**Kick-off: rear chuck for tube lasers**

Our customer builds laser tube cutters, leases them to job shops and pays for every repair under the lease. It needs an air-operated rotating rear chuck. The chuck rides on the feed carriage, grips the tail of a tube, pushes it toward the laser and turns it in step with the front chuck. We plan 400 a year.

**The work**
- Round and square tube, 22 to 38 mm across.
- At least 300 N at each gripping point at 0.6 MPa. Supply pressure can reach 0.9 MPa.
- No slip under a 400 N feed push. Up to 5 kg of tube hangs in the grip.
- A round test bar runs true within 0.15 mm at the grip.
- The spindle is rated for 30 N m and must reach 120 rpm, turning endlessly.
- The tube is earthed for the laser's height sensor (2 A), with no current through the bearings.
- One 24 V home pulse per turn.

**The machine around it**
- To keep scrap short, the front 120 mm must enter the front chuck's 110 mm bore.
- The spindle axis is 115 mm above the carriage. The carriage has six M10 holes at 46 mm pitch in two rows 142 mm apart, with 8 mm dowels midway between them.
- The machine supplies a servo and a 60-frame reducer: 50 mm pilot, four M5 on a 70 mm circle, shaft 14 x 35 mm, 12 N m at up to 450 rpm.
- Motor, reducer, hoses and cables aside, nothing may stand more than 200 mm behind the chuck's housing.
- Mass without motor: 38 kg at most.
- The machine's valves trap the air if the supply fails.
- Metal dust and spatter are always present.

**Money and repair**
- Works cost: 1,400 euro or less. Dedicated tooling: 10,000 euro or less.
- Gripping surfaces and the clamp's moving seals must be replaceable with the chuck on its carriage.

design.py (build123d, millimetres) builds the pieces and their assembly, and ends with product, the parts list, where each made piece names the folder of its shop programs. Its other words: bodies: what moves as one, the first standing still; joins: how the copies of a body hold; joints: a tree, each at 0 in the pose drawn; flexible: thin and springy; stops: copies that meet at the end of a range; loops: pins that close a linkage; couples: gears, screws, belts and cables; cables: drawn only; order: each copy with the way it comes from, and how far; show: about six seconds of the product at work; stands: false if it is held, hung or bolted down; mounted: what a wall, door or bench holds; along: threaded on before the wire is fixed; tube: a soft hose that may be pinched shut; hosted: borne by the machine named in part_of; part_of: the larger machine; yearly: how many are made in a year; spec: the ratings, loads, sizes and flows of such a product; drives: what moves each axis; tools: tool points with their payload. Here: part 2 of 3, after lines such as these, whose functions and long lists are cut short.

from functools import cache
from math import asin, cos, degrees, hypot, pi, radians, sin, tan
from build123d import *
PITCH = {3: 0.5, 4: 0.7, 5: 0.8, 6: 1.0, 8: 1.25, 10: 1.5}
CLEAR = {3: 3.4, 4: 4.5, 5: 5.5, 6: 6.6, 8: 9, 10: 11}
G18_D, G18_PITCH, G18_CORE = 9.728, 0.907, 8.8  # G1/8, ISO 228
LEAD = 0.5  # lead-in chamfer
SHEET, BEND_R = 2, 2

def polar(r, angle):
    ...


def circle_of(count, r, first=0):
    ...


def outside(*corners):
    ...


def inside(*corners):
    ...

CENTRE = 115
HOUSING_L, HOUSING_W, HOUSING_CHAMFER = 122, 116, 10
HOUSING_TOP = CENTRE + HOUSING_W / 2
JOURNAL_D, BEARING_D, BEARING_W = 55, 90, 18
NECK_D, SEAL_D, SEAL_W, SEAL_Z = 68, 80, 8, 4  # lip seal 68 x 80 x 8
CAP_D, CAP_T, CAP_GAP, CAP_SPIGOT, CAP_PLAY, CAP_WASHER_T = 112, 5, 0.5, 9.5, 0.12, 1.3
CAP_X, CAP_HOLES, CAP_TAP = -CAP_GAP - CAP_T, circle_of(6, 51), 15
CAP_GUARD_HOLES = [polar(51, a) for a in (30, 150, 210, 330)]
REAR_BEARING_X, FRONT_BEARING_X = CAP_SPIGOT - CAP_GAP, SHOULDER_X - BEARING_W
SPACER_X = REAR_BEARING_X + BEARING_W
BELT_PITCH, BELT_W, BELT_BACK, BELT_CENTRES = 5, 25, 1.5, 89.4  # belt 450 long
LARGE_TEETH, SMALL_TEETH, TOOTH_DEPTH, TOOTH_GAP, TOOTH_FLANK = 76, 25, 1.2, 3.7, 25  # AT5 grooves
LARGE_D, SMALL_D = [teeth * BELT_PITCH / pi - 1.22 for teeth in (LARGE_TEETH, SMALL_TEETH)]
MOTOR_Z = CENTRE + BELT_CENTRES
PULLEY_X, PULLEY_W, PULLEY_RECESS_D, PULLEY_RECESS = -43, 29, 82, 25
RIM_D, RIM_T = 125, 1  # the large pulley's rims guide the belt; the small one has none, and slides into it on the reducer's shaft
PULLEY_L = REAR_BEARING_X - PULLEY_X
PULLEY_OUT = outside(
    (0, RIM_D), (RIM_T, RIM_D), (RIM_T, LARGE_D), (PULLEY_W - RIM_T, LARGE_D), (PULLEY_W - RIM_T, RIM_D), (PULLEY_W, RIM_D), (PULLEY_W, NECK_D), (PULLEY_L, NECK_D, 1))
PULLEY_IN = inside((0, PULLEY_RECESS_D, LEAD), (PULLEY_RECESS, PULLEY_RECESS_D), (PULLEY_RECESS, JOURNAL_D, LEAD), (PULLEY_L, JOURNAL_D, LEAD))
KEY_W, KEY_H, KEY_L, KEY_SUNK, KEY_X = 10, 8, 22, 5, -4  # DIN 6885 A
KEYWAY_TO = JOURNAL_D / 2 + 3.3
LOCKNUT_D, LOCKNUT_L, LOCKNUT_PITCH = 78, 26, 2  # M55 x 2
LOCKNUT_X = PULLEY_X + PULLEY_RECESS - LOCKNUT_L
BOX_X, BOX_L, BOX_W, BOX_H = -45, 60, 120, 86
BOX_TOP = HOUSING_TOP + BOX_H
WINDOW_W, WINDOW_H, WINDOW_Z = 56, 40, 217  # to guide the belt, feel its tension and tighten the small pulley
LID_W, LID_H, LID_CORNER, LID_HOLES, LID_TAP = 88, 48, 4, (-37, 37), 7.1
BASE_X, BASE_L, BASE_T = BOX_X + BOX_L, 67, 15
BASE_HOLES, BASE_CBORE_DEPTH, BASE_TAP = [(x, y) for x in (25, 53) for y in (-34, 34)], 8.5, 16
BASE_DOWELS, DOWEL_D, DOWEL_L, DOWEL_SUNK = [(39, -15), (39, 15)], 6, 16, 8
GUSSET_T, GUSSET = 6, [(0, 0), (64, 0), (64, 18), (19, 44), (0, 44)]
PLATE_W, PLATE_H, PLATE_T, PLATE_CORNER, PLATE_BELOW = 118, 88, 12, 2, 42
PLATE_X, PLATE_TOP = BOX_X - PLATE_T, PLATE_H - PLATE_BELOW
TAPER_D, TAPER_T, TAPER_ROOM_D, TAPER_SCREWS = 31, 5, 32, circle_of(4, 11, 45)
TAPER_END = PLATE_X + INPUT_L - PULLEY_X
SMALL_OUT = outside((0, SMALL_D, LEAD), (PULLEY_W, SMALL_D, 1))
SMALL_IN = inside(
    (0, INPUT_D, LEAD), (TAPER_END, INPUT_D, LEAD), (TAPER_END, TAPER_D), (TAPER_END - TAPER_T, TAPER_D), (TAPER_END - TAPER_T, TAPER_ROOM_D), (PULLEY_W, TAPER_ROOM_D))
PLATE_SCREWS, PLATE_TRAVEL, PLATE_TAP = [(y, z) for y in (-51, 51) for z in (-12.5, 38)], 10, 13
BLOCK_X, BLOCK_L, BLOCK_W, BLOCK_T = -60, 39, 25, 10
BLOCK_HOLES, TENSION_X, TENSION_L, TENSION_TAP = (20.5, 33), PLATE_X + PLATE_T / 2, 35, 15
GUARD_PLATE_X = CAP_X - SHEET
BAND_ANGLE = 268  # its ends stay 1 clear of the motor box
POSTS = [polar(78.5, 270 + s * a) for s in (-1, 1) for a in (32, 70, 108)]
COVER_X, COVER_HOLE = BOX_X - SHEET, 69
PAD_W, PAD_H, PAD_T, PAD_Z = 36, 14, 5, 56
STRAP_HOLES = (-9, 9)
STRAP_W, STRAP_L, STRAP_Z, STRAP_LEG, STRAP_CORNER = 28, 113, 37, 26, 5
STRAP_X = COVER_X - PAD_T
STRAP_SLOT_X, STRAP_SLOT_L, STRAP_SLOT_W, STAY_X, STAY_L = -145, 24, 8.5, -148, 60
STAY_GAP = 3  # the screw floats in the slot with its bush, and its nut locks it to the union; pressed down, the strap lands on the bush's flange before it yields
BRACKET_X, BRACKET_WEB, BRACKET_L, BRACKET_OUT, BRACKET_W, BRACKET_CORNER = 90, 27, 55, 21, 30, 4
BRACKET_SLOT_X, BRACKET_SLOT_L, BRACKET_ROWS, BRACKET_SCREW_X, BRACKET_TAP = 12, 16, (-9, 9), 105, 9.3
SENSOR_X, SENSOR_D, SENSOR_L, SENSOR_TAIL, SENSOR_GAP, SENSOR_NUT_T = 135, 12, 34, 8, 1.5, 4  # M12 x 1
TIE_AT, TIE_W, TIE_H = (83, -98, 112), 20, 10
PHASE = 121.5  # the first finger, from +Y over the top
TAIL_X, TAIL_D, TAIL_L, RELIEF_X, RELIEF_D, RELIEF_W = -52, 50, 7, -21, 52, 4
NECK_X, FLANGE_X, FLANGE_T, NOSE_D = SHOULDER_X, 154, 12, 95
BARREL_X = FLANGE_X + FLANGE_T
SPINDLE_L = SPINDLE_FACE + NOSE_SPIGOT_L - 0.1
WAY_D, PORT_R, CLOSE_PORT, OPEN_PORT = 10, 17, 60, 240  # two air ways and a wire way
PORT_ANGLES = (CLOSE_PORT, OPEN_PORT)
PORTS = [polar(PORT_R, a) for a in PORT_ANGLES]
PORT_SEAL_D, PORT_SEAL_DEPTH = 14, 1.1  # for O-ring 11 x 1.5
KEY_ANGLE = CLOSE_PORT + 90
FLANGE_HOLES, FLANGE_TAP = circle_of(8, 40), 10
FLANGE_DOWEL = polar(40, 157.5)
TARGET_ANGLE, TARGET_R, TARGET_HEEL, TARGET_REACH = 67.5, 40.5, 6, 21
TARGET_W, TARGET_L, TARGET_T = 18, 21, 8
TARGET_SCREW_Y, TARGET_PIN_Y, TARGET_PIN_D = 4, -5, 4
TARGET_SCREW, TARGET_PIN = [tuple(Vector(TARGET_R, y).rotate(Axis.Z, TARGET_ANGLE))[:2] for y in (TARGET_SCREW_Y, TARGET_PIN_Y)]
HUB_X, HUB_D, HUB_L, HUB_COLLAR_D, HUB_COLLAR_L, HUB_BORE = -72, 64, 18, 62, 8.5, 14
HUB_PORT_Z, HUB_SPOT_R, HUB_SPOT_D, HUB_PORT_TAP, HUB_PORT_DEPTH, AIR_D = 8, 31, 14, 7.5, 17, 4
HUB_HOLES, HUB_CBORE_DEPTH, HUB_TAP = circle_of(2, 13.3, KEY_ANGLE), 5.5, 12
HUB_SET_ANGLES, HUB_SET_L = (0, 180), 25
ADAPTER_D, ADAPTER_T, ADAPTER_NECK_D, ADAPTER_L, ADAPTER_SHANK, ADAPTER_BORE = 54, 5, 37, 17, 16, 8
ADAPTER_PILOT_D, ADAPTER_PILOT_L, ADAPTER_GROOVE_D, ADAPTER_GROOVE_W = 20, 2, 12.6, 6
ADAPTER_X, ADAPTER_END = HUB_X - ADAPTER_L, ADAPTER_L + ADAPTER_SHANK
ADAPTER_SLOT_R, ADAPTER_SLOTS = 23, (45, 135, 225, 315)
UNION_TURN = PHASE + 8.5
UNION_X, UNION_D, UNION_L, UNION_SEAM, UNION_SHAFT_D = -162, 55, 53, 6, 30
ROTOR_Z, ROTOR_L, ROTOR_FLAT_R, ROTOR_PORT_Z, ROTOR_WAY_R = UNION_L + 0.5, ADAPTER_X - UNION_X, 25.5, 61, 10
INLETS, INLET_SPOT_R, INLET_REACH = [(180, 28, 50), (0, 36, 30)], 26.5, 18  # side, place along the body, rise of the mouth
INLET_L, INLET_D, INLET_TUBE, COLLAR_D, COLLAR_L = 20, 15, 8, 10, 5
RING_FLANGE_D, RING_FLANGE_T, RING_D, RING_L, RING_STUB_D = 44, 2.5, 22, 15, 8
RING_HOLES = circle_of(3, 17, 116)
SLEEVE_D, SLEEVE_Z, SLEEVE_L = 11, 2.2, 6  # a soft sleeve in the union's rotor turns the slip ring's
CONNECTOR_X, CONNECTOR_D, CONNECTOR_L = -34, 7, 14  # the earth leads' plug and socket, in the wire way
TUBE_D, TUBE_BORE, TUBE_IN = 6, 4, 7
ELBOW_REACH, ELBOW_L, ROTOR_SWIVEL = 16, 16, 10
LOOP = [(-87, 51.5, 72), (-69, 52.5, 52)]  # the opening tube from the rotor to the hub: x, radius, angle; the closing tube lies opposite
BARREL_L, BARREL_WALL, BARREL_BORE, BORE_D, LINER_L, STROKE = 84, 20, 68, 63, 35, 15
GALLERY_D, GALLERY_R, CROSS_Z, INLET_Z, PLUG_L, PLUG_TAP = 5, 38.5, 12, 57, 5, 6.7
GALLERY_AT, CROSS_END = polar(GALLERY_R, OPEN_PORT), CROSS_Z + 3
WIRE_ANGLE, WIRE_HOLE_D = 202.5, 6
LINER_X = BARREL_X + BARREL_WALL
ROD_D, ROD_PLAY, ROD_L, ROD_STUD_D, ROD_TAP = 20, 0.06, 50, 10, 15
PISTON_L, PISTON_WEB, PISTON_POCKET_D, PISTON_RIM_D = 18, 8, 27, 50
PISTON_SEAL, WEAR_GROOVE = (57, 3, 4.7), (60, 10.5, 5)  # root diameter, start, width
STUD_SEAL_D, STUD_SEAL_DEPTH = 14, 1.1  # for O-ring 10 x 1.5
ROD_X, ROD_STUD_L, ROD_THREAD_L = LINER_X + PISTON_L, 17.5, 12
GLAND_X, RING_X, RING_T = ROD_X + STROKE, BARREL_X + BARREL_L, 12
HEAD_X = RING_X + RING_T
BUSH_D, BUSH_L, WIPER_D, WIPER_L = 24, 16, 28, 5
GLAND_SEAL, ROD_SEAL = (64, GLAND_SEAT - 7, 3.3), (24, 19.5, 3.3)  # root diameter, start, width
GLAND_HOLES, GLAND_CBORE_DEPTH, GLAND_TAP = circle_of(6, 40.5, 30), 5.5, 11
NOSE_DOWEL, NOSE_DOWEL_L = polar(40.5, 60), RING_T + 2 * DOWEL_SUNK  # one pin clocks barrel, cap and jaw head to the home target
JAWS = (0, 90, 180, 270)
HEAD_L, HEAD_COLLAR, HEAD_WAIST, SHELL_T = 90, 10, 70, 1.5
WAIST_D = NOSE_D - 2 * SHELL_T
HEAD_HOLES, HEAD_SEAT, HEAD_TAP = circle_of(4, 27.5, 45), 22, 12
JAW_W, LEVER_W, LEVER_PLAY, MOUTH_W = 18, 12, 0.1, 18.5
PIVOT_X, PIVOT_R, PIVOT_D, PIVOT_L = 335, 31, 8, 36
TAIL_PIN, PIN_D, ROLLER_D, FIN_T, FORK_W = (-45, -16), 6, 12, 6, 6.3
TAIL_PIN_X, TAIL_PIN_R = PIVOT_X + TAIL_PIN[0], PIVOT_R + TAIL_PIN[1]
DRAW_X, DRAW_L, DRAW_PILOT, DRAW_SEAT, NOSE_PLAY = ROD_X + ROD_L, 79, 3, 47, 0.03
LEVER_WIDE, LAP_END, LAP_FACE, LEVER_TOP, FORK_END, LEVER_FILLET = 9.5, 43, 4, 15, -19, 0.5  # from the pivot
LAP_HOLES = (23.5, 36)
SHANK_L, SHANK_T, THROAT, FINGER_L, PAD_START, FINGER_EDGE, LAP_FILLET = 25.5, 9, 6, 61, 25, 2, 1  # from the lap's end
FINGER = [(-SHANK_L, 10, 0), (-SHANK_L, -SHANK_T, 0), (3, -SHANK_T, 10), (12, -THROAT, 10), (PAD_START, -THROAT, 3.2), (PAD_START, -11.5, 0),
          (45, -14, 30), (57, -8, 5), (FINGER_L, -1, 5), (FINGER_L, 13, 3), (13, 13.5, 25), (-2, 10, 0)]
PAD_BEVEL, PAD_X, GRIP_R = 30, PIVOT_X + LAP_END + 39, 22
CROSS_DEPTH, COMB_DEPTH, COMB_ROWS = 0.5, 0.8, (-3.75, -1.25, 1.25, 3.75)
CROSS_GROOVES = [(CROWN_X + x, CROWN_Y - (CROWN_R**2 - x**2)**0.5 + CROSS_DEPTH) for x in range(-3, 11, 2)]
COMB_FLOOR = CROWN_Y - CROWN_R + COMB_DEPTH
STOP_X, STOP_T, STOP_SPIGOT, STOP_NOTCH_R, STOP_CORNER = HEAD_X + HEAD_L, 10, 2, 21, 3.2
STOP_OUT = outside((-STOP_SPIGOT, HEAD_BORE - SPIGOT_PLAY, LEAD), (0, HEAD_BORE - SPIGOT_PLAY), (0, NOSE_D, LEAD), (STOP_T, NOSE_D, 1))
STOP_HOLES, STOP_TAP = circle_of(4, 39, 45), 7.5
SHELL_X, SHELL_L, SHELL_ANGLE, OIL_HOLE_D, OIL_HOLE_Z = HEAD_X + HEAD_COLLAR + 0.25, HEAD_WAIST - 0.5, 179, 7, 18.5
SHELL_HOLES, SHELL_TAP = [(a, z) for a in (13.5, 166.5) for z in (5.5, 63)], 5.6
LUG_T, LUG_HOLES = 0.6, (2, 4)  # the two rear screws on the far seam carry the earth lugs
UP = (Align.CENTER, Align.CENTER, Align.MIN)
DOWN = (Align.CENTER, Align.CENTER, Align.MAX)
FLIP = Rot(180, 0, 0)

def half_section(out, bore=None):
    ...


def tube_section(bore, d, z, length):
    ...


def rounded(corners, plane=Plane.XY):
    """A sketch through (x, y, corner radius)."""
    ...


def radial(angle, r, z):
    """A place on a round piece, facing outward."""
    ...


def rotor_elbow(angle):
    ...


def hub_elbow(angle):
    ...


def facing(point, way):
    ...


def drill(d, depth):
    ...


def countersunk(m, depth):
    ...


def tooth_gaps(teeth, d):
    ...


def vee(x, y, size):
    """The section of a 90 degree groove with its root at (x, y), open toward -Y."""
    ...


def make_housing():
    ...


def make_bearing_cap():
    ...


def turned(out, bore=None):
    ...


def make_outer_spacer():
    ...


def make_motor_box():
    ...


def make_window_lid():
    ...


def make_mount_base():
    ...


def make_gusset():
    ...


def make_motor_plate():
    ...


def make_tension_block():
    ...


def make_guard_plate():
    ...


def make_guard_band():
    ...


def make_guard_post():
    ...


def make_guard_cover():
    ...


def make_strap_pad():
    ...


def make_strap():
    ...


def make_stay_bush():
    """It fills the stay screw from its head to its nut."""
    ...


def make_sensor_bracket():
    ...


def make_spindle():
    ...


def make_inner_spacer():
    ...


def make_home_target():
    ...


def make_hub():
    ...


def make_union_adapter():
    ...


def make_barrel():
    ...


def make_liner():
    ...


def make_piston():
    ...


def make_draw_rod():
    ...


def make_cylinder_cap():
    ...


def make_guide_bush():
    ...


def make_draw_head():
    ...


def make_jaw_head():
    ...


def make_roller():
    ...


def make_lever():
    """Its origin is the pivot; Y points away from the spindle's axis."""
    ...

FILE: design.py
@cache
def make_finger():
    """Its origin is the inside corner of the lap joint; Y points away from the spindle's axis."""
    side, slope = JAW_W / 2, tan(radians(PAD_BEVEL))
    with BuildPart() as finger:
        extrude(rounded(FINGER), side, both=True)
        flanks = finger.faces().sort_by(Axis.Z)
        fillet(flanks[0].edges() + flanks[-1].edges(), FINGER_EDGE)
        extrude(rounded([(0, 0, LAP_FILLET), (0, FINGER_L, 0), (-FINGER_L, FINGER_L, 0), (-FINGER_L, 0, 0)]), JAW_W, both=True, mode=Mode.SUBTRACT)
        for s in (-1, 1):
            bevel = [(-SHANK_T, s * side, 0), (-SHANK_T - side, s * side, 0), (-SHANK_T - side, s * side * (1 - slope), 0)]
            extrude(rounded(bevel, Plane.YZ), FINGER_L, dir=(1, 0, 0), mode=Mode.SUBTRACT)
        for x, y in CROSS_GROOVES:
            extrude(rounded(vee(x, y, 0.9)), side, both=True, mode=Mode.SUBTRACT)
        for z in COMB_ROWS:
            extrude(rounded(vee(z, COMB_FLOOR, 1), Plane.ZY), FINGER_L, dir=(1, 0, 0), mode=Mode.SUBTRACT)
        with Locations([facing((x - LAP_END, 0, 0), (0, 1, 0)) for x in LAP_HOLES]):
            drill(5, SHANK_T)
    return finger.part


def make_stop_plate():
    mouth = MOUTH_W / 2
    with BuildPart() as plate:
        revolve(half_section(STOP_OUT), Axis.Z)
        for angle in JAWS:
            notch = [(STOP_NOTCH_R, -mouth, STOP_CORNER), (NOSE_D, -mouth, 0), (NOSE_D, mouth, 0), (STOP_NOTCH_R, mouth, STOP_CORNER)]
            extrude(rounded(notch, Plane.XY.rotated((0, 0, angle))), STOP_T, mode=Mode.SUBTRACT)
        with Locations([(x, y, STOP_T) for x, y in STOP_HOLES]):
            countersunk(5, STOP_T)
    return plate.part


@cache
def make_nose_cover():
    start = (180 - SHELL_ANGLE) / 2
    with BuildPart() as cover:
        revolve(tube_section(WAIST_D, NOSE_D, 0, SHELL_L).rotate(Axis.Z, start), Axis.Z, SHELL_ANGLE)
        with Locations([radial(a, NOSE_D / 2, z) for a, z in SHELL_HOLES]):
            drill(CLEAR[4], 2 * SHELL_T)
        with Locations(radial(90, NOSE_D / 2, OIL_HOLE_Z)):
            drill(OIL_HOLE_D, 2 * SHELL_T)
    return cover.part


# ---------------------------------------------------------------- bought pieces
CAP_HEAD = {5: (8.5, 4), 6: (10, 5), 8: (13, 6)}  # ISO 4762: head, key
BUTTON_HEAD = {4: (7.6, 2.2, 2.5)}  # ISO 7380: head, height, key
NUT = {5: (8, 4.7), 6: (10, 5.2), 10: (16, 8.4)}  # ISO 4032: flats, height
WASHER_T = 1.6


def hexagon(flats, z):
    with BuildSketch(Plane.XY.offset(z)) as sketch:
        RegularPolygon(flats / 2, 6, major_radius=False)
    return sketch.sketch


def socket_screw(profile, key, depth):
    with BuildPart() as screw:
        revolve(half_section(profile), Axis.Z)
        extrude(hexagon(key, profile[-1][1]), -depth, mode=Mode.SUBTRACT)
    return screw.part


@cache
def make_cap_screw(m, length):
    head, key = CAP_HEAD[m]
    return socket_screw(outside((-length, m, 0.6), (0, m), (0, head), (m, head, m / 10)), key, 0.55 * m)


@cache
def make_button_screw(m, length):
    head, high, key = BUTTON_HEAD[m]
    return socket_screw(outside((-length, m, 0.4), (0, m), (0, head), (0.15 * high, head), (0.55 * high, 0.85 * head), (high, 0.45 * head)), key, 0.6 * high)


@cache
def make_flat_screw(length):
    return socket_screw(outside((-length, 5, 0.5), (-3.1, 5), (0, 11.2)), 3, 2.2)


@cache
def make_set_screw(m, length):
    return socket_screw(outside((-length, m, m / 10), (0, m)), m / 2, 2)


@cache
def make_nut(m, flats=None, high=None):
    flats, high = (flats, high) if flats else NUT[m]
    with BuildPart() as nut:
        extrude(hexagon(flats, 0), high)
        revolve(half_section(outside((0, 1.16 * flats, 0.08 * flats), (high, 1.16 * flats, 0.08 * flats)), inside((0, m), (high, m))), Axis.Z, mode=Mode.INTERSECT)
    return nut.part


@cache
def make_ring(bore, d, length):
    return turned(outside((0, d), (length, d)), inside((0, bore), (length, bore)))


@cache
def make_pin(d, length):
    end = min(d / 10, 0.6)
    return turned(outside((0, d, end), (length, d, end)))


@cache
def make_o_ring(bore, cord):
    with BuildPart() as ring:
        Torus((bore + cord) / 2, cord / 2)
    return ring.part


@cache
def make_bearing_inner():
    out = outside((0, 67), (4, 67), (4, 77.8), (BEARING_W - 4, 77.8), (BEARING_W - 4, 67), (BEARING_W, 67))
    return turned(out, inside((0, JOURNAL_D, 1), (BEARING_W, JOURNAL_D, 1)))


@cache
def make_bearing_outer():
    return turned(outside((0, BEARING_D, 1), (BEARING_W, BEARING_D, 1)), inside((0, 78), (BEARING_W, 78)))


@cache
def make_lip_seal():
    with BuildPart() as seal:
        revolve(half_section(outside((0, SEAL_D), (SEAL_W, SEAL_D, LEAD)), inside((0, NECK_D + 2), (SEAL_W - 2, NECK_D - 0.2), (SEAL_W, NECK_D + 2))), Axis.Z)
        revolve(tube_section(NECK_D + 4, SEAL_D - 3, 2.5, SEAL_W), Axis.Z, mode=Mode.SUBTRACT)
    return seal.part


def make_locknut():
    with BuildPart() as nut:
        revolve(half_section(outside((0, LOCKNUT_D, 1), (LOCKNUT_L, LOCKNUT_D, 1)), inside((0, JOURNAL_D), (LOCKNUT_L, JOURNAL_D))), Axis.Z)
        revolve(tube_section(JOURNAL_D + 5, LOCKNUT_D, 9, 2), Axis.Z, mode=Mode.SUBTRACT)
        with Locations([Pos(x, y) * FLIP for x, y in circle_of(4, 33.5)]):
            drill(5, 7)
        with Locations([radial(a, LOCKNUT_D / 2, 18) for a in JAWS]):
            drill(6, 6)
        for x, y in circle_of(4, 33.5, 45):  # its four locking screws
            with Locations(Pos(x, y) * FLIP):
                drill(8, 4.5)
            with Locations((x, y, 0.5)):
                Cylinder(3.5, 4, align=UP)
                Cylinder(2, 16, align=UP)
            extrude(Pos(x, y) * hexagon(3, 0), 2.7, mode=Mode.SUBTRACT)
    return nut.part


def make_key():
    with BuildPart() as key:
        with BuildSketch():
            SlotOverall(KEY_L, KEY_W)
        extrude(amount=KEY_H)
    return key.part


def make_large_pulley():
    with BuildPart() as pulley:
        revolve(half_section(PULLEY_OUT, PULLEY_IN), Axis.Z)
        extrude(Pos(0, 0, RIM_T) * tooth_gaps(LARGE_TEETH, LARGE_D), PULLEY_W - 2 * RIM_T, mode=Mode.SUBTRACT)
        Box(KEYWAY_TO, KEY_W, PULLEY_L, align=(Align.MIN, Align.CENTER, Align.MIN), mode=Mode.SUBTRACT)
    return pulley.part


def make_small_pulley():
    with BuildPart() as pulley:
        revolve(half_section(SMALL_OUT, SMALL_IN), Axis.Z)
        extrude(tooth_gaps(SMALL_TEETH, SMALL_D), PULLEY_W, mode=Mode.SUBTRACT)
        for x, y in TAPER_SCREWS:  # they draw the bush's taper tight
            with Locations((x, y, TAPER_END)):
                Cylinder(3.5, 4, align=UP)
            extrude(Pos(x, y) * hexagon(3, TAPER_END + 4), -2.2, mode=Mode.SUBTRACT)
    return pulley.part


def make_belt():
    """The belt's back, as it lies on the pulleys' tips."""
    lean = degrees(asin((LARGE_D - SMALL_D) / 2 / BELT_CENTRES))
    with BuildPart() as belt:
        with BuildSketch():
            for back, mode in ((BELT_BACK, Mode.ADD), (0, Mode.SUBTRACT)):
                (a, b), (c, d) = polar(LARGE_D / 2 + back, lean), polar(SMALL_D / 2 + back, lean)
                with BuildLine():
                    ThreePointArc((-a, b), (0, -LARGE_D / 2 - back), (a, b))
                    Line((a, b), (c, d + BELT_CENTRES))
                    ThreePointArc((c, d + BELT_CENTRES), (0, BELT_CENTRES + SMALL_D / 2 + back), (-c, d + BELT_CENTRES))
                    Line((-c, d + BELT_CENTRES), (-a, b))
                make_face(mode=mode)
        extrude(amount=BELT_W)
    return belt.part


def make_union_body():
    with BuildPart() as body:
        revolve(half_section(outside((0, UNION_D, 1), (UNION_L, UNION_D, LEAD)), inside((0, 14), (2, 14), (2, UNION_SHAFT_D), (UNION_L, UNION_SHAFT_D))), Axis.Z)
        revolve(tube_section(UNION_D - 1, UNION_D + 1, UNION_SEAM, 1), Axis.Z, mode=Mode.SUBTRACT)
        for angle, z, _ in INLETS:
            revolve(tube_section(UNION_SHAFT_D - 1, UNION_SHAFT_D + 5, z - AIR_D / 2, AIR_D), Axis.Z, mode=Mode.SUBTRACT)
            with Locations(radial(angle, UNION_D / 2, z)):
                drill(17, UNION_D / 2 - INLET_SPOT_R)
                drill(G18_D, UNION_D / 2 - INLET_SPOT_R + 7)
                drill(AIR_D, UNION_D / 2)
        with Locations([Pos(x, y) * FLIP for x, y in RING_HOLES]):
            drill(3, 6)
        with Locations(radial(270, UNION_D / 2, STAY_X - UNION_X)):
            drill(5, 9)
    return body.part


def make_union_rotor():
    out = outside((SLEEVE_Z, UNION_SHAFT_D), (ROTOR_Z, UNION_SHAFT_D), (ROTOR_Z, ADAPTER_D, LEAD), (ROTOR_L, ADAPTER_D, LEAD))
    pilot, seat = ROTOR_L - ADAPTER_PILOT_L - 0.2, SLEEVE_Z + SLEEVE_L
    bore = inside((SLEEVE_Z, SLEEVE_D, LEAD), (seat, SLEEVE_D), (seat, RING_STUB_D + 0.5), (pilot, RING_STUB_D + 0.5), (pilot, ADAPTER_PILOT_D), (ROTOR_L, ADAPTER_PILOT_D, LEAD))
    with BuildPart() as rotor:
        revolve(half_section(out, bore), Axis.Z)
        for angle, (_, z, _) in zip((180, 0), INLETS):
            with Locations(radial(angle, ADAPTER_D / 2, ROTOR_PORT_Z + 1.5)):
                Box(ROTOR_L - ROTOR_Z, ADAPTER_D, ADAPTER_D / 2 - ROTOR_FLAT_R, align=DOWN, mode=Mode.SUBTRACT)
            with Locations(radial(angle, ROTOR_FLAT_R, ROTOR_PORT_Z)):
                drill(G18_D, 7)
                drill(AIR_D, ROTOR_FLAT_R - ROTOR_WAY_R)
            with Locations((*polar(ROTOR_WAY_R, angle), ROTOR_PORT_Z + AIR_D / 2 + 0.5)):
                drill(AIR_D + 1, ROTOR_PORT_Z - z + AIR_D + 1)
            with Locations(radial(angle, UNION_SHAFT_D / 2, z)):
                drill(AIR_D, UNION_SHAFT_D / 2 - ROTOR_WAY_R)
        with Locations([(*polar(ADAPTER_SLOT_R, a), ROTOR_L) for a in ADAPTER_SLOTS]):
            drill(4, 8)
    return rotor.part


def make_slip_ring_case():
    with BuildPart() as case:
        out = outside((-RING_L, RING_D, 1), (-RING_FLANGE_T, RING_D), (-RING_FLANGE_T, RING_FLANGE_D, 0.3), (0, RING_FLANGE_D))
        revolve(half_section(out), Axis.Z)
        drill(RING_STUB_D + 0.2, RING_L - 3)
        with Locations(RING_HOLES):
            drill(CLEAR[3], RING_FLANGE_T)
    return case.part


def make_slip_ring_rotor():
    return turned(outside((3.2 - RING_L, RING_STUB_D - 0.1), (9, RING_STUB_D - 0.1, LEAD)))


def make_lead_socket():
    """Two poles behind a shroud, whose flat keys the plug."""
    with BuildPart() as socket:
        revolve(half_section(outside((0, CONNECTOR_D, 0.3), (CONNECTOR_L, CONNECTOR_D, 1))), Axis.Z)
        extrude(keyed_nose(), 5, mode=Mode.SUBTRACT)
    return socket.part


def make_lead_plug():
    with BuildPart() as plug:
        revolve(half_section(outside((-CONNECTOR_L, CONNECTOR_D, 1), (0, CONNECTOR_D, 0.3))), Axis.Z)
        extrude(keyed_nose(), 5)
    return plug.part


def keyed_nose():
    with BuildSketch() as nose:
        Circle(2.6)
        with Locations((2, 0)):
            Rectangle(1, CONNECTOR_D, align=(Align.MIN, Align.CENTER), mode=Mode.SUBTRACT)
    return nose.sketch


def make_elbow(reach, body_d, tube_d, length, flats):
    """An air fitting with a G1/8 stud toward -Z, which turns toward +X at reach."""
    mouth = facing((length, 0, reach), (1, 0, 0))
    with BuildPart() as fitting:
        revolve(half_section(outside((-6, G18_D, LEAD), (0, G18_D), (0, 0.8 * flats), (reach, 0.8 * flats))), Axis.Z)
        extrude(hexagon(flats, 0), 4.5)
        with Locations(mouth):
            add(turned(outside((-length - 0.4 * body_d, body_d, 0.15 * body_d), (0, body_d, LEAD))))
        if tube_d == TUBE_D:  # the nut that grips the tube
            with Locations(mouth):
                add(make_nut(TUBE_D, body_d + 0.5, 7).moved(Pos(0, 0, -7)))
        else:  # the seat of the release collar
            with Locations(mouth):
                drill(COLLAR_D, COLLAR_L)
            with Locations(mouth * Pos(0, 0, 1 - COLLAR_L)):
                drill(COLLAR_D + 1, 1)
        with Locations(mouth):
            drill(tube_d, TUBE_IN)
            drill(TUBE_BORE, length + 1)
        with Locations((0, 0, reach)):
            drill(TUBE_BORE + 0.4, reach + 6)
    return fitting.part


def make_release_collar():
    barb = [(-COLLAR_L, COLLAR_D + 1), (1 - COLLAR_L, COLLAR_D + 1), (1 - COLLAR_L, COLLAR_D)]
    return turned(outside(*barb, (1, COLLAR_D), (1, INLET_D, 0.3), (3, INLET_D, LEAD)), inside((-COLLAR_L, INLET_TUBE), (3, INLET_TUBE, LEAD)))


@cache
def make_air_tube():
    """From inside the rotor's elbow to inside the hub's; Z runs along the spindle, and angles count from +Y over the top."""
    mouth = facing((ELBOW_L, 0, ELBOW_REACH), (1, 0, 0))
    ends = (Pos(0, 0, UNION_X) * Rot(0, 0, UNION_TURN) * rotor_elbow(0), Pos(0, 0, HUB_X) * Rot(0, 0, PHASE) * hub_elbow(OPEN_PORT))
    a, b = [[(end * mouth * Pos(0, 0, z)).position for z in (-TUBE_IN, -TUBE_IN / 2, 0)] for end in ends]
    with BuildPart() as tube:
        with BuildLine() as run:
            Spline(*a, *[(*polar(r, angle), x) for x, r, angle in LOOP], *b[::-1], tangents=(a[1] - a[0], b[0] - b[1]))
        with BuildSketch(Plane(a[0], z_dir=a[1] - a[0])):
            Circle(TUBE_D / 2)
            Circle(TUBE_BORE / 2, mode=Mode.SUBTRACT)
        sweep(path=run.edge())
    return tube.part


def make_sensor():
    return turned(outside((0, SENSOR_D, LEAD), (SENSOR_L, SENSOR_D), (SENSOR_L, SENSOR_D - 1.5), (SENSOR_L + SENSOR_TAIL, SENSOR_D - 3, 1)))


def make_earth_lug():
    with BuildPart() as lug:
        with BuildSketch():
            Circle(4)
            Rectangle(10, 3.5, align=(Align.MIN, Align.CENTER))
            Circle(2.15, mode=Mode.SUBTRACT)
        extrude(amount=LUG_T)
        with Locations((5, 0, 0)):
            Box(5, 3.5, 2.6, align=(Align.MIN, Align.CENTER, Align.MIN))
    return lug.part

def make_cable_tie():
    with BuildPart() as tie:
        with BuildSketch():
            SlotOverall(TIE_W, TIE_H)
            SlotOverall(TIE_W - 2, TIE_H - 2, mode=Mode.SUBTRACT)
        extrude(amount=2, both=True)
    return tie.part


def make_grommet():
    stem = WIRE_HOLE_D + 0.4  # squeezed into its hole
    return turned(outside((-5, stem, 0.3), (0, stem), (0, WIRE_HOLE_D + 3), (1.5, WIRE_HOLE_D + 3, LEAD)), inside((-5, 4), (1.5, 4)))


# ---------------------------------------------------------------- places
def along(x, turn=PHASE, z=CENTRE):
    """A piece's Z along the spindle from x, and its X at the angle turn."""
    return Location(Plane((x, 0, z), x_dir=(0, *polar(1, turn)), z_dir=(1, 0, 0)))


def in_jaw(angle, x, r, side=0):
    """A piece's X along the spindle and its Y outward, in the middle plane of a finger."""
    return along(x, PHASE + angle) * Location(Plane((r, side, 0), x_dir=(0, 0, 1), z_dir=(0, 1, 0)))


def point(place, x=0, y=0, z=0):
    return [round(v, 3) for v in (place * Pos(x, y, z)).position]


def way(place, x=0, y=0, z=1):
    return [round(b - a, 4) for a, b in zip(place.position, (place * Pos(x, y, z)).position)]


AT_HUB, AT_BARREL, AT_HEAD, AT_BODY, AT_ROTOR = along(HUB_X), along(BARREL_X), along(HEAD_X), along(UNION_X, 0), along(UNION_X, UNION_TURN)
AT_SMALL = along(PULLEY_X, 90, MOTOR_Z)
AT_CAP, AT_LID = along(CAP_X, 0), along(BASE_X, 0, WINDOW_Z)
AT_BRACKET = Plane.XZ.offset(HOUSING_W / 2) * Pos(BRACKET_X, CENTRE)
AT_SENSOR = AT_BRACKET * Pos(SENSOR_X - BRACKET_X, 0, 0)
SENSOR_FACE = hypot(TARGET_R + TARGET_REACH, TARGET_W / 2) + SENSOR_GAP - HOUSING_W / 2
AT_STAY = facing((STAY_X, 0, STRAP_Z - STAY_GAP), (0, 0, -1))
AT_OUTLETS = [AT_ROTOR * rotor_elbow(a) for a in (180, 0)]
AT_ELBOWS = [AT_HUB * hub_elbow(a) for a in PORT_ANGLES]
AT_INLETS = [AT_BODY * radial(a, INLET_SPOT_R, z) * Rot(0, 0, 180 + (rise if a == 0 else -rise)) for a, z, rise in INLETS]
AT_COLLARS = [at * facing((INLET_L, 0, INLET_REACH), (1, 0, 0)) for at in AT_INLETS]
AT_PLUGS = [AT_BARREL * Pos(*GALLERY_AT, 0.2) * FLIP] + [AT_BARREL * radial(OPEN_PORT, NOSE_D / 2 - 0.2, z) for z in (CROSS_Z, INLET_Z)]
AT_SHELL_SCREWS = [along(SHELL_X, PHASE + turn) * radial(a, NOSE_D / 2, z) for turn in (0, 180) for a, z in SHELL_HOLES]
AT_WIRE_HOLE = AT_BARREL * radial(WIRE_ANGLE, NOSE_D / 2, CROSS_Z)

if __name__ == "__main__":
    elbow = make_elbow(ELBOW_REACH, 9.5, TUBE_D, ELBOW_L, 12)
    inlet = make_elbow(INLET_REACH, INLET_D, INLET_TUBE, INLET_L, 14)
    collar, lug = make_release_collar(), make_earth_lug()
    assembly = Compound(children=[
        Location() * make_housing(),  # Housing-1
        AT_CAP * make_bearing_cap(),  # Bearing cap-1
        *[at * make_lip_seal() for at in (AT_CAP * Pos(0, 0, SEAL_Z), along(HOUSING_L, 0) * FLIP)],  # Lip seal
        *[AT_CAP * Pos(x, y) * FLIP * make_ring(5.3, 11, CAP_WASHER_T) for x, y in CAP_HOLES],  # Cap washer
        *[AT_CAP * Pos(x, y, -CAP_WASHER_T) * FLIP * make_cap_screw(5, 20) for x, y in CAP_HOLES],  # Cap screw
        *[along(x) * make_bearing_outer() for x in (REAR_BEARING_X, FRONT_BEARING_X)],  # Bearing outer ring
        *[along(x) * make_bearing_inner() for x in (REAR_BEARING_X, FRONT_BEARING_X)],  # Bearing inner ring
        along(SPACER_X) * make_outer_spacer(),  # Outer spacer-1
        along(SPACER_X) * make_inner_spacer(),  # Inner spacer-1
        Pos(BOX_X, 0, HOUSING_TOP) * make_motor_box(),  # Motor box-1
        AT_LID * make_window_lid(),  # Window lid-1
        *[AT_LID * Pos(y, 0, SHEET) * make_button_screw(4, 8) for y in LID_HOLES],  # Lid screw
        Pos(BASE_X, 0, HOUSING_TOP) * make_mount_base(),  # Mount base-1
        *[Pos(BASE_X, y, HOUSING_TOP + BASE_T) * Rot(90, 0, 0) * make_gusset() for y in (GUSSET_T - BOX_W / 2, BOX_W / 2)],  # Gusset
        *[Pos(BASE_X + x, y, HOUSING_TOP - DOWEL_SUNK) * make_pin(DOWEL_D, DOWEL_L) for x, y in BASE_DOWELS],  # Mount dowel
        *[Pos(BASE_X + x, y, HOUSING_TOP + BASE_T - BASE_CBORE_DEPTH) * make_cap_screw(8, 20) for x, y in BASE_HOLES],  # Mount screw
        along(PLATE_X, 0, MOTOR_Z) * make_motor_plate(),  # Motor plate-1
        *[along(PLATE_X, 0, MOTOR_Z) * Pos(y, z) * FLIP * make_ring(6.4, 12, WASHER_T) for y, z in PLATE_SCREWS],  # Plate washer
        *[along(PLATE_X - WASHER_T, 0, MOTOR_Z) * Pos(y, z) * FLIP * make_ring(6.1, 9.9, WASHER_T) for y, z in PLATE_SCREWS],  # Spring washer
        *[along(PLATE_X - 2 * WASHER_T, 0, MOTOR_Z) * Pos(y, z) * FLIP * make_cap_screw(6, 25) for y, z in PLATE_SCREWS],  # Plate screw
        Pos(BLOCK_X, 0, BOX_TOP) * make_tension_block(),  # Tension block-1
        *[Pos(BLOCK_X + x, 0, BOX_TOP + BLOCK_T) * make_cap_screw(5, 20) for x in BLOCK_HOLES],  # Block screw
        Pos(TENSION_X, 0, BOX_TOP + BLOCK_T + NUT[6][1] + 0.8) * make_cap_screw(6, TENSION_L),  # Tension screw-1
        Pos(TENSION_X, 0, BOX_TOP + BLOCK_T) * Rot(0, 0, 90) * make_nut(6),  # Tension nut-1
        AT_SMALL * make_small_pulley(),  # Small pulley-1
        along(PULLEY_X + (PULLEY_W - BELT_W) / 2, 0) * make_belt(),  # Belt-1
        along(GUARD_PLATE_X, 0) * make_guard_plate(),  # Guard plate-1
        *[along(GUARD_PLATE_X, 0) * Pos(y, z) * FLIP * make_button_screw(4, 6) for y, z in CAP_GUARD_HOLES],  # Guard screw
        along(BOX_X, 270 - BAND_ANGLE / 2) * make_guard_band(),  # Guard band-1
        *[along(BOX_X, 0) * Pos(y, z) * make_guard_post() for y, z in POSTS],  # Guard post
        along(COVER_X, 0) * make_guard_cover(),  # Guard cover-1
        *[along(COVER_X, 0) * Pos(y, z) * FLIP * make_button_screw(4, 8) for y, z in POSTS],  # Cover screw
        along(STRAP_X, 0, PAD_Z) * make_strap_pad(),  # Strap pad-1
        Pos(STRAP_X, 0, STRAP_Z) * make_strap(),  # Strap-1
        *[along(STRAP_X - SHEET, 0, PAD_Z) * Pos(y, 0) * FLIP * make_cap_screw(5, 8) for y in STRAP_HOLES],  # Strap screw
        AT_STAY * make_cap_screw(5, STAY_L),  # Stay screw-1
        Pos(STAY_X, 0, STRAP_Z - STAY_GAP) * make_stay_bush(),  # Stay bush-1
        facing((STAY_X, 0, CENTRE - UNION_D / 2), (0, 0, -1)) * make_nut(5),  # Stay nut-1
        AT_BRACKET * make_sensor_bracket(),  # Sensor bracket-1
        *[AT_BRACKET * Pos(BRACKET_SCREW_X - BRACKET_X, z, SHEET) * make_cap_screw(5, 10) for z in BRACKET_ROWS],  # Bracket screw
        AT_SENSOR * Pos(0, 0, SENSOR_FACE) * make_sensor(),  # Home sensor-1
        AT_SENSOR * Pos(0, 0, BRACKET_OUT) * make_ring(12.4, 21, 1),  # Sensor washer-1
        *[AT_SENSOR * Pos(0, 0, z) * make_nut(SENSOR_D, 17, SENSOR_NUT_T) for z in (BRACKET_OUT - SHEET - SENSOR_NUT_T, BRACKET_OUT + 1)],  # Sensor nut
        Pos(*TIE_AT) * Rot(0, 105, 0) * Rot(0, 0, 90) * make_cable_tie(),  # Cable tie-1
        AT_BODY * make_union_body(),  # Union body-1
        *[at * inlet for at in AT_INLETS],  # Inlet elbow
        *[at * collar for at in AT_COLLARS],  # Release collar
        AT_BODY * make_slip_ring_case(),  # Slip ring case-1
        *[AT_BODY * Pos(x, y, -RING_FLANGE_T) * FLIP * socket_screw(outside((-6, 3, 0.3), (0, 3), (0, 5.5), (3, 5.5, 0.3)), 2.5, 1.6) for x, y in RING_HOLES],  # Slip ring screw
        along(TAIL_X) * make_spindle(),  # Spindle-1
        along(KEY_X) * radial(KEY_ANGLE, JOURNAL_D / 2 - KEY_SUNK, 0) * make_key(),  # Key-1
        along(PULLEY_X, PHASE + KEY_ANGLE) * make_large_pulley(),  # Large pulley-1
        along(LOCKNUT_X) * make_locknut(),  # Locknut-1
        along(FLANGE_X, PHASE + TARGET_ANGLE) * Pos(TARGET_R, 0) * make_home_target(),  # Home target-1
        along(FLANGE_X - TARGET_T) * Pos(*TARGET_SCREW) * FLIP * make_cap_screw(5, 16),  # Target screw-1
        along(FLANGE_X - TARGET_T) * Pos(*TARGET_PIN) * make_pin(TARGET_PIN_D, DOWEL_L),  # Target dowel-1
        AT_HUB * make_hub(),  # Hub-1
        *[AT_HUB * Pos(x, y, HUB_CBORE_DEPTH) * FLIP * make_cap_screw(5, 25) for x, y in HUB_HOLES],  # Hub screw
        *[AT_HUB * radial(a, ADAPTER_GROOVE_D / 2 + HUB_SET_L, HUB_PORT_Z) * make_set_screw(5, HUB_SET_L) for a in HUB_SET_ANGLES],  # Hub set screw
        *[along(x) * Pos(*at) * make_o_ring(11, 1.5) for x in (TAIL_X - PORT_SEAL_DEPTH / 2, TAIL_X + SPINDLE_L + PORT_SEAL_DEPTH / 2) for at in PORTS],  # Port seal
        along(ADAPTER_X, UNION_TURN) * make_union_adapter(),  # Union adapter-1
        *[along(ADAPTER_X + ADAPTER_T, UNION_TURN + a) * Pos(ADAPTER_SLOT_R, 0) * make_button_screw(4, 10) for a in ADAPTER_SLOTS],  # Adapter screw
        AT_ROTOR * make_union_rotor(),  # Union rotor-1
        AT_ROTOR * make_slip_ring_rotor(),  # Slip ring rotor-1
        AT_ROTOR * Pos(0, 0, SLEEVE_Z) * make_ring(RING_STUB_D - 0.4, SLEEVE_D + 0.2, SLEEVE_L),  # Drive sleeve-1
        along(CONNECTOR_X) * make_lead_plug(),  # Lead plug-1
        along(CONNECTOR_X) * make_lead_socket(),  # Lead socket-1
        *[at * elbow for at in AT_OUTLETS],  # Rotor fitting
        *[at * elbow for at in AT_ELBOWS],  # Hub elbow
        along(0, 180) * make_air_tube(),  # Closing tube-1
        along(0, 0) * make_air_tube(),  # Opening tube-1
        AT_BARREL * make_barrel(),  # Barrel-1
        AT_BARREL * Pos(*FLANGE_DOWEL, DOWEL_SUNK - DOWEL_L) * make_pin(DOWEL_D, DOWEL_L),  # Flange dowel-1
        *[along(FLANGE_X) * Pos(x, y) * FLIP * make_cap_screw(6, 20) for x, y in FLANGE_HOLES],  # Flange screw
        *[at * make_set_screw(6, PLUG_L) for at in AT_PLUGS],  # Plug
        AT_WIRE_HOLE * make_grommet(),  # Grommet-1
        along(LINER_X) * make_liner(),  # Liner-1
        along(LINER_X) * make_piston(),  # Piston-1
        along(LINER_X + PISTON_SEAL[1] + PISTON_SEAL[2] / 2) * make_o_ring(PISTON_SEAL[0], 3.5),  # Piston seal-1
        along(LINER_X + WEAR_GROOVE[1] + 0.1) * make_ring(WEAR_GROOVE[0], BORE_D - 0.06, WEAR_GROOVE[2] - 0.2),  # Wear band-1
        along(ROD_X - STUD_SEAL_DEPTH / 2) * make_o_ring(ROD_STUD_D, 1.5),  # Stud seal-1
        along(ROD_X - PISTON_WEB) * FLIP * make_nut(ROD_STUD_D),  # Piston nut-1
        along(ROD_X) * make_draw_rod(),  # Draw rod-1
        along(GLAND_X) * make_cylinder_cap(),  # Cylinder cap-1
        along(GLAND_X) * make_guide_bush(),  # Guide bush-1
        along(GLAND_X + GLAND_SEAL[1] + GLAND_SEAL[2] / 2) * make_o_ring(GLAND_SEAL[0], 2.5),  # Cap seal-1
        along(GLAND_X + ROD_SEAL[1] + ROD_SEAL[2] / 2) * make_o_ring(19.5, 2.5),  # Rod seal-1
        along(RING_X - WIPER_L) * make_ring(ROD_D - 0.2, WIPER_D, WIPER_L),  # Wiper-1
        *[along(HEAD_X - GLAND_CBORE_DEPTH) * Pos(x, y) * make_cap_screw(5, 16) for x, y in GLAND_HOLES],  # Cylinder screw
        along(RING_X - DOWEL_SUNK) * Pos(*NOSE_DOWEL) * make_pin(DOWEL_D, NOSE_DOWEL_L),  # Nose dowel-1
        along(DRAW_X) * make_draw_head(),  # Draw head-1
        along(DRAW_X + DRAW_SEAT) * make_cap_screw(6, 60),  # Draw screw-1
        AT_HEAD * make_jaw_head(),  # Jaw head-1
        *[AT_HEAD * Pos(x, y, HEAD_SEAT) * make_cap_screw(6, 35) for x, y in HEAD_HOLES],  # Head screw
        *[in_jaw(a, TAIL_PIN_X, TAIL_PIN_R, -FIN_T / 2) * make_roller() for a in JAWS],  # Roller
        *[in_jaw(a, TAIL_PIN_X, TAIL_PIN_R, -LEVER_W / 2) * make_pin(PIN_D, LEVER_W) for a in JAWS],  # Tail pin
        *[in_jaw(a, PIVOT_X, PIVOT_R, -PIVOT_L / 2) * make_pin(PIVOT_D, PIVOT_L) for a in JAWS],  # Pivot pin
        *[in_jaw(a, PIVOT_X, PIVOT_R) * make_lever() for a in JAWS],  # Lever
        *[in_jaw(a, PIVOT_X + LAP_END, PIVOT_R + LAP_FACE) * make_finger() for a in JAWS],  # Finger
        *[along(PIVOT_X) * radial(a, PIVOT_R + LEVER_TOP - 0.05, x) * make_flat_screw(20) for a in JAWS for x in LAP_HOLES],  # Finger screw
        along(STOP_X) * make_stop_plate(),  # Stop plate-1
        *[along(STOP_X + STOP_T - 0.05) * Pos(x, y) * make_flat_screw(16) for x, y in STOP_HOLES],  # Stop screw
        *[along(SHELL_X, PHASE + turn) * make_nose_cover() for turn in (0, 180)],  # Nose cover
        *[AT_SHELL_SCREWS[k] * lug for k in LUG_HOLES],  # Earth lug
        *[at * Pos(0, 0, LUG_T * (k in LUG_HOLES)) * make_button_screw(4, 6) for k, at in enumerate(AT_SHELL_SCREWS)],  # Nose screw
    ])


# ---------------------------------------------------------------- the product
def copies(name, last, first=1):
    return [f"{name}-{k}" for k in range(first, last + 1)]


def put(names, source=None, travel=None, **more):
    return {"put": [names] if isinstance(names, str) else names, **({"from": source, "travel": travel} if source else {}), **more}


def thread(male, d, pitch, place, length):
    return {"male": male, "d": d, "pitch": pitch, "from": point(place), "to": point(place, z=-length)}


def made(name, material, finish, **more):
    return {name: {"folder": name.lower().replace(" ", "_"), "material": material, "finish": finish, **more}}


def cable(body, d, finish, points):
    """A cable through points, heading at each from the one before to the one after."""
    heads = [Vector(points[min(k + 1, len(points) - 1)]) - Vector(points[max(k - 1, 0)]) for k in range(len(points))]
    return {"d": d, "finish": finish, "through": [[body, list(p), [round(v, 3) for v in h.normalized()]] for p, h in zip(points, heads)]}


def slip_ring_lead(side):
    """From the slip ring's rotor to the plug, with slack to draw the plug out of the hub."""
    bore = along(0, PHASE + WIRE_ANGLE) * Pos(0, side)
    slack = [point(bore, 2 * (-1)**k, z=x) for k, x in enumerate(range(UNION_X + 25, TAIL_X - 10, 10))]
    return cable("spindle", 1.6, "black rubber", [point(bore, z=UNION_X + 9), *slack, point(bore, z=TAIL_X - 4), point(bore, z=CONNECTOR_X - CONNECTOR_L)])


def earth_lead(side, loop, lug_hole):
    """From the socket down the spindle's middle, out through the grommet and round to a lug."""
    bore = along(0, PHASE + WIRE_ANGLE) * Pos(0, side)
    turn = BARREL_X + CROSS_Z
    slack = [point(bore, 3 * (-1)**k, z=x) for k, x in enumerate(range(CONNECTOR_X + 30, FLANGE_X - 10, 12))]
    within = [point(bore, z=CONNECTOR_X + CONNECTOR_L), *slack, *[point(bore, z=x) for x in (FLANGE_X, turn - 12, turn - 6)]]
    out = [point(bore, r, z=turn) for r in (6, 12, NOSE_D / 2 - 5, NOSE_D / 2 + 2)]
    return cable("spindle", 1.6, "black rubber", within + out + loop + [point(AT_SHELL_SCREWS[lug_hole], x, z=z) for x, z in ((15, 2.5), (10, 1.4))])


FRONT, BACK, ABOVE, BELOW, NEAR = [1, 0, 0], [-1, 0, 0], [0, 0, 1], [0, 0, -1], [0, -1, 0]
BLACK, PAINT, ANODISED = "blackened steel", "#2c2c30 paint", "#2a2a2e anodised aluminium"
C45, CRMO, MILD, S355, DC01, ALU = "steel C45", "alloy steel 42CrMo4", "mild steel S235", "structural steel S355", "steel DC01", "aluminium 6061-T6"
BEARING, UNION, SLIP_RING = "hybrid angular contact ball bearing 7011 AC P5 with ceramic balls, 55 x 90 x 18, of a matched DB pair with light preload", "two-passage rotary air union G1/8, 1 MPa, 300 rpm", "capsule slip ring 22 mm, 2 x 2 A"
INLET, ELBOW, PU_TUBE = "push-in elbow G1/8 for 8 mm tube", "swivel elbow nut fitting G1/8 for 6 mm tube", "polyurethane air tube 6 x 4, 1 MPa"
CONNECTOR = "keyed two-pole in-line plug and socket, 7 mm, 3 A"
STUD = [thread(True, G18_D, G18_PITCH, Location(), 6)]
BAR = 6
RATED_GRIP, MOST_GRIP = 300, 2200
THRUST = round(BAR / 10 * pi * BORE_D**2 / 4)
JAW_NUMBERS = list(enumerate(JAWS, 1))
COIL_TURNS = [(77, -92, 69, 46), (75, -96, 74, 42), (74, -100, 78, 37), (84, -104, 73, 38)]  # middle and radius of each turn
SENSOR_COIL = [
    (136, -116, 106), (139, -120, 72), (124, -133, 25), (86, -151, 9), (49, -152, 7), (21, -127, 20), (12, -98, 64), (22, -92, 103), (55, -90, 119),
    *[(x + polar(r, a)[0], y, z + polar(r, a)[1]) for x, y, z, r in COIL_TURNS for a in range(75, -285, -45)],
    (90, -104, 113), (120, -108, 90), (135, -112, 44), (105, -147, 15), (47, -158, 8), (6, -136, 21), (-11, -111, 46), (-17, -106, 75)]
LEAD_FORK = (-188, 0, 111)

product = {
    "name": "Pneumatic four-finger rear chuck for a laser tube cutter",
    "yearly": 400,
    "part_of": "laser tube cutting machine",
    "stands": False,
    "mounted": ["Housing-1"],
    "pieces": {
        **made("Housing", ALU, ANODISED),
        **made("Bearing cap", C45, BLACK),
        **made("Outer spacer", C45, "steel"),
        **made("Inner spacer", C45, "steel"),
        **made("Motor box", MILD, PAINT),
        **made("Mount base", MILD, PAINT),
        **made("Gusset", MILD, PAINT),
        **made("Motor plate", C45, BLACK, threads=[thread(False, 6, PITCH[6], facing((0, PLATE_TOP, PLATE_T / 2), (0, 1, 0)), TENSION_TAP)]),
        **made("Tension block", C45, BLACK),
        **made("Window lid", DC01, PAINT),
        **made("Guard plate", DC01, PAINT),
        **made("Guard band", DC01, PAINT),
        **made("Guard post", MILD, PAINT),
        **made("Guard cover", DC01, PAINT),
        **made("Strap pad", MILD, PAINT),
        **made("Strap", S355, PAINT),
        **made("Stay bush", "acetal", "black plastic"),
        **made("Sensor bracket", S355, PAINT),
        **made("Spindle", CRMO, "steel"),
        **made("Home target", C45, BLACK),
        **made("Hub", C45, BLACK),
        **made("Union adapter", C45, BLACK),
        **made("Barrel", C45, BLACK),
        **made("Liner", ALU, "aluminium"),
        **made("Piston", ALU, "aluminium"),
        **made("Draw rod", C45, "chrome"),
        **made("Cylinder cap", C45, BLACK),
        **made("Guide bush", "phosphor bronze", "bronze"),
        **made("Draw head", CRMO, BLACK),
        **made("Jaw head", C45, BLACK),
        **made("Roller", "bearing steel 100Cr6", "steel"),
        **made("Lever", CRMO, "steel"),
        **made("Finger", CRMO, BLACK),
        **made("Stop plate", C45, BLACK),
        **made("Nose cover", DC01, BLACK),
        "Bearing outer ring": {"bought": BEARING, "material": "steel", "finish": "steel", "grams": 190},
        "Bearing inner ring": {"bought": BEARING, "material": "steel", "finish": "steel", "grams": 200},
        "Lip seal": {"bought": "radial shaft seal 68 x 80 x 8", "material": "rubber NBR", "finish": "black rubber", "grams": 16},
        "Locknut": {"bought": "precision locknut M55 x 2 with four locking screws", "material": "steel", "finish": BLACK, "grams": 450,
                    "threads": [thread(False, JOURNAL_D, LOCKNUT_PITCH, Pos(0, 0, LOCKNUT_L), LOCKNUT_L)]},
        "Key": {"bought": "parallel key DIN 6885 A 10 x 8 x 22", "material": "steel", "finish": "steel"},
        "Large pulley": {"bought": "flanged timing pulley AT5, 76 teeth, for a 25 belt, steel, with hub; bored and keywayed by its supplier", "material": "steel", "finish": BLACK},
        "Small pulley": {"bought": "timing pulley AT5, 25 teeth, for a 25 belt, with keyless bush for a 14 shaft; counterbored for it by its supplier", "material": "steel", "finish": BLACK},
        "Belt": {"bought": "timing belt 25 AT5 / 450, steel cords", "material": "TPU", "finish": "black rubber", "grams": 38},
        "Union body": {"bought": UNION, "material": "aluminium", "finish": "#4db4ea anodised aluminium", "grams": 290, "threads": [
            *[thread(False, G18_D, G18_PITCH, radial(a, INLET_SPOT_R, z), 7) for a, z, _ in INLETS],
            *[thread(False, 3, PITCH[3], Pos(x, y) * FLIP, 6) for x, y in RING_HOLES],
            thread(False, 5, PITCH[5], radial(270, UNION_D / 2, STAY_X - UNION_X), 9)]},
        "Union rotor": {"bought": UNION, "material": "stainless steel", "finish": "stainless steel", "grams": 570, "threads": [
            *[thread(False, G18_D, G18_PITCH, radial(a, ROTOR_FLAT_R, ROTOR_PORT_Z), 7) for a in (0, 180)],
            *[thread(False, 4, PITCH[4], Pos(*polar(ADAPTER_SLOT_R, a), ROTOR_L), 8) for a in ADAPTER_SLOTS]]},
        "Slip ring case": {"bought": SLIP_RING, "material": "PC", "finish": "black plastic", "grams": 12},
        "Slip ring rotor": {"bought": SLIP_RING, "material": "PC", "finish": "black plastic", "grams": 3},
        "Drive sleeve": {"bought": "silicone tube 7.5 x 11, 6 long", "material": "silicone", "finish": "black rubber"},
        "Lead plug": {"bought": CONNECTOR, "material": "PA6", "finish": "black plastic", "grams": 1},
        "Lead socket": {"bought": CONNECTOR, "material": "PA6", "finish": "black plastic", "grams": 1},
        "Inlet elbow": {"bought": INLET, "material": "PBT", "finish": "black plastic", "grams": 16, "threads": STUD},
        "Release collar": {"bought": INLET, "material": "acetal", "finish": "#3f9fe8 plastic", "grams": 1},
        "Rotor fitting": {"bought": ELBOW, "material": "brass", "finish": "nickel", "grams": 22, "threads": STUD},
        "Hub elbow": {"bought": ELBOW, "material": "brass", "finish": "nickel", "grams": 22, "threads": STUD},
        "Closing tube": {"bought": PU_TUBE, "material": "TPU", "finish": "#35aae8 plastic", "tube": TUBE_D},
        "Opening tube": {"bought": PU_TUBE, "material": "TPU", "finish": "#35aae8 plastic", "tube": TUBE_D},
        "Home sensor": {"bought": "inductive proximity sensor M12 x 1, 24 V, three-wire, 4 mm", "material": "brass", "finish": "nickel", "grams": 30,
                        "threads": [thread(True, SENSOR_D, 1, Pos(0, 0, SENSOR_L), SENSOR_L)]},
        "Sensor nut": {"bought": "sensor nut M12 x 1, 17 across flats", "material": "brass", "finish": "nickel",
                       "threads": [thread(False, SENSOR_D, 1, Pos(0, 0, SENSOR_NUT_T), SENSOR_NUT_T)]},
        "Tension screw": {"bought": "socket cap screw M6 x 35, fully threaded", "material": "steel", "finish": BLACK, "threads": [thread(True, 6, PITCH[6], Location(), TENSION_L)]},
        "Spring washer": {"bought": "spring lock washer DIN 7980 M6", "material": "steel", "finish": "zinc steel"},
        "Cap washer": {"bought": "conical spring washer DIN 6796 M5", "material": "spring steel", "finish": BLACK},
        "Sensor washer": {"bought": "lock washer 12.4 x 21 x 1", "material": "steel", "finish": "nickel"},
        "Cable tie": {"bought": "twist tie 4 mm", "material": "PVC", "finish": "#2f9fe0 plastic", "flexible": True},
        "Earth lug": {"bought": "crimp ring terminal M4", "material": "copper", "finish": "tin"},
        "Grommet": {"bought": "rubber cable bush for a 6 mm hole", "material": "rubber NBR", "finish": "black rubber"},
        "Wear band": {"bought": "split piston wear strip 63 x 60 x 4.8", "material": "PTFE", "finish": "brown plastic", "flexible": True},
        "Wiper": {"bought": "metal-cased rod wiper 20 x 28 x 5", "material": "rubber NBR", "finish": "black rubber"},
        **{name: {"bought": "ORING " + size, "material": "rubber NBR"} for name, size in [
            ("Port seal", "11x1.5"), ("Piston seal", "57x3.5"), ("Stud seal", "10x1.5"), ("Cap seal", "64x2.5"), ("Rod seal", "19.5x2.5")]},
        **{name: {"bought": size, "finish": BLACK} for name, size in [
            ("Cap screw", "ISO4762 M5x20"), ("Mount screw", "ISO4762 M8x20"), ("Plate screw", "ISO4762 M6x25"), ("Block screw", "ISO4762 M5x20"),
            ("Tension nut", "ISO4032 M6"), ("Guard screw", "ISO7380 M4x6"), ("Lid screw", "ISO7380 M4x8"),
            ("Strap screw", "ISO4762 M5x8"), ("Stay screw", "ISO4762 M5x60"), ("Bracket screw", "ISO4762 M5x10"), ("Target screw", "ISO4762 M5x16"),
            ("Hub screw", "ISO4762 M5x25"), ("Hub set screw", "ISO4026 M5x25"), ("Flange screw", "ISO4762 M6x20"), ("Plug", "ISO4026 M6x5"),
            ("Cylinder screw", "ISO4762 M5x16"), ("Draw screw", "ISO4762 M6x60"), ("Head screw", "ISO4762 M6x35"), ("Stop screw", "ISO10642 M5x16")]},
        **{name: {"bought": size, "finish": "zinc steel"} for name, size in [
            ("Plate washer", "ISO7089 M6"), ("Cover screw", "ISO7380 M4x8"), ("Stay nut", "ISO4032 M5"), ("Slip ring screw", "ISO4762 M3x6"),
            ("Adapter screw", "ISO7380 M4x10"), ("Piston nut", "ISO4032 M10"), ("Finger screw", "ISO10642 M5x20"), ("Nose screw", "ISO7380 M4x6")]},
        **{name: {"bought": "ISO2338 " + size} for name, size in [("Mount dowel", "6x16"), ("Flange dowel", "6x16"), ("Nose dowel", "6x28"), ("Target dowel", "4x16")]},
        **{name: {"bought": "hardened dowel pin ISO 8734 " + size, "material": "bearing steel 100Cr6", "finish": "steel"} for name, size in [
            ("Tail pin", "6 x 12"), ("Pivot pin", "8 x 36")]},
    },
    "bodies": {
        "frame": ["Housing-1"],
        "spindle": [
            "Spindle-1", "Key-1", "Large pulley-1", "Locknut-1", "Inner spacer-1", *copies("Bearing inner ring", 2), "Home target-1", "Target screw-1", "Target dowel-1",
            "Hub-1", *copies("Hub screw", 2), *copies("Hub set screw", 2), *copies("Port seal", 4), "Union adapter-1", *copies("Adapter screw", 4),
            "Union rotor-1", "Slip ring rotor-1", "Drive sleeve-1", "Lead plug-1", "Lead socket-1", *copies("Rotor fitting", 2), *copies("Hub elbow", 2), "Closing tube-1", "Opening tube-1",
            "Barrel-1", "Flange dowel-1", "Nose dowel-1", *copies("Flange screw", 8), *copies("Plug", 3), "Grommet-1", "Liner-1", "Cylinder cap-1", "Guide bush-1",
            "Cap seal-1", "Rod seal-1", "Wiper-1", *copies("Cylinder screw", 6), "Jaw head-1", *copies("Head screw", 4), *copies("Pivot pin", 4),
            "Stop plate-1", *copies("Stop screw", 4), *copies("Nose cover", 2), *copies("Earth lug", 2), *copies("Nose screw", 8)],
        "piston": ["Piston-1", "Piston seal-1", "Wear band-1", "Stud seal-1", "Piston nut-1", "Draw rod-1", "Draw head-1", "Draw screw-1"],
        **{f"finger {k}": [f"Lever-{k}", f"Finger-{k}", f"Tail pin-{k}", *copies("Finger screw", 2 * k, 2 * k - 1)] for k, _ in JAW_NUMBERS},
        **{f"roller {k}": [f"Roller-{k}"] for k, _ in JAW_NUMBERS},
        "input": ["Small pulley-1"],
    },
    # Thread locker goes on the piston nut and on every screw that turns with the spindle, and retaining compound
    # on the pivot pins and the liner, which it also seals; they are listed by their threads and press fits only
    "joins": [
        # Fillet welds inside the gussets and the guard; the posts are plug welded.
        ["Mount base-1", "Motor box-1", "weld"], *[[g, other, "weld"] for g in copies("Gusset", 2) for other in ("Mount base-1", "Motor box-1")],
        *[[name, "Guard plate-1", "weld"] for name in ["Guard band-1", *copies("Guard post", 6)]], ["Strap pad-1", "Guard cover-1", "weld"],
        *[[name, "Housing-1", "press"] for name in copies("Mount dowel", 2)], ["Flange dowel-1", "Barrel-1", "press"], ["Nose dowel-1", "Barrel-1", "press"],
        ["Target dowel-1", "Spindle-1", "press"], ["Lip seal-1", "Bearing cap-1", "press"], ["Lip seal-2", "Housing-1", "press"],
        *[[name, "Spindle-1", "press"] for name in copies("Bearing inner ring", 2)],
        ["Liner-1", "Barrel-1", "press"], ["Guide bush-1", "Cylinder cap-1", "press"], ["Wiper-1", "Cylinder cap-1", "press"], ["Grommet-1", "Barrel-1", "press"],
        ["Drive sleeve-1", "Union rotor-1", "press"], ["Slip ring rotor-1", "Drive sleeve-1", "press"],
        *[[tube, f"{fitting}-{k}", "crimp"] for k, tube in ((1, "Closing tube-1"), (2, "Opening tube-1")) for fitting in ("Rotor fitting", "Hub elbow")],
        *[[f"{pin}-{k}", host, "press"] for k, _ in JAW_NUMBERS for pin, host in (("Tail pin", f"Lever-{k}"), ("Pivot pin", "Jaw head-1"))],
    ],
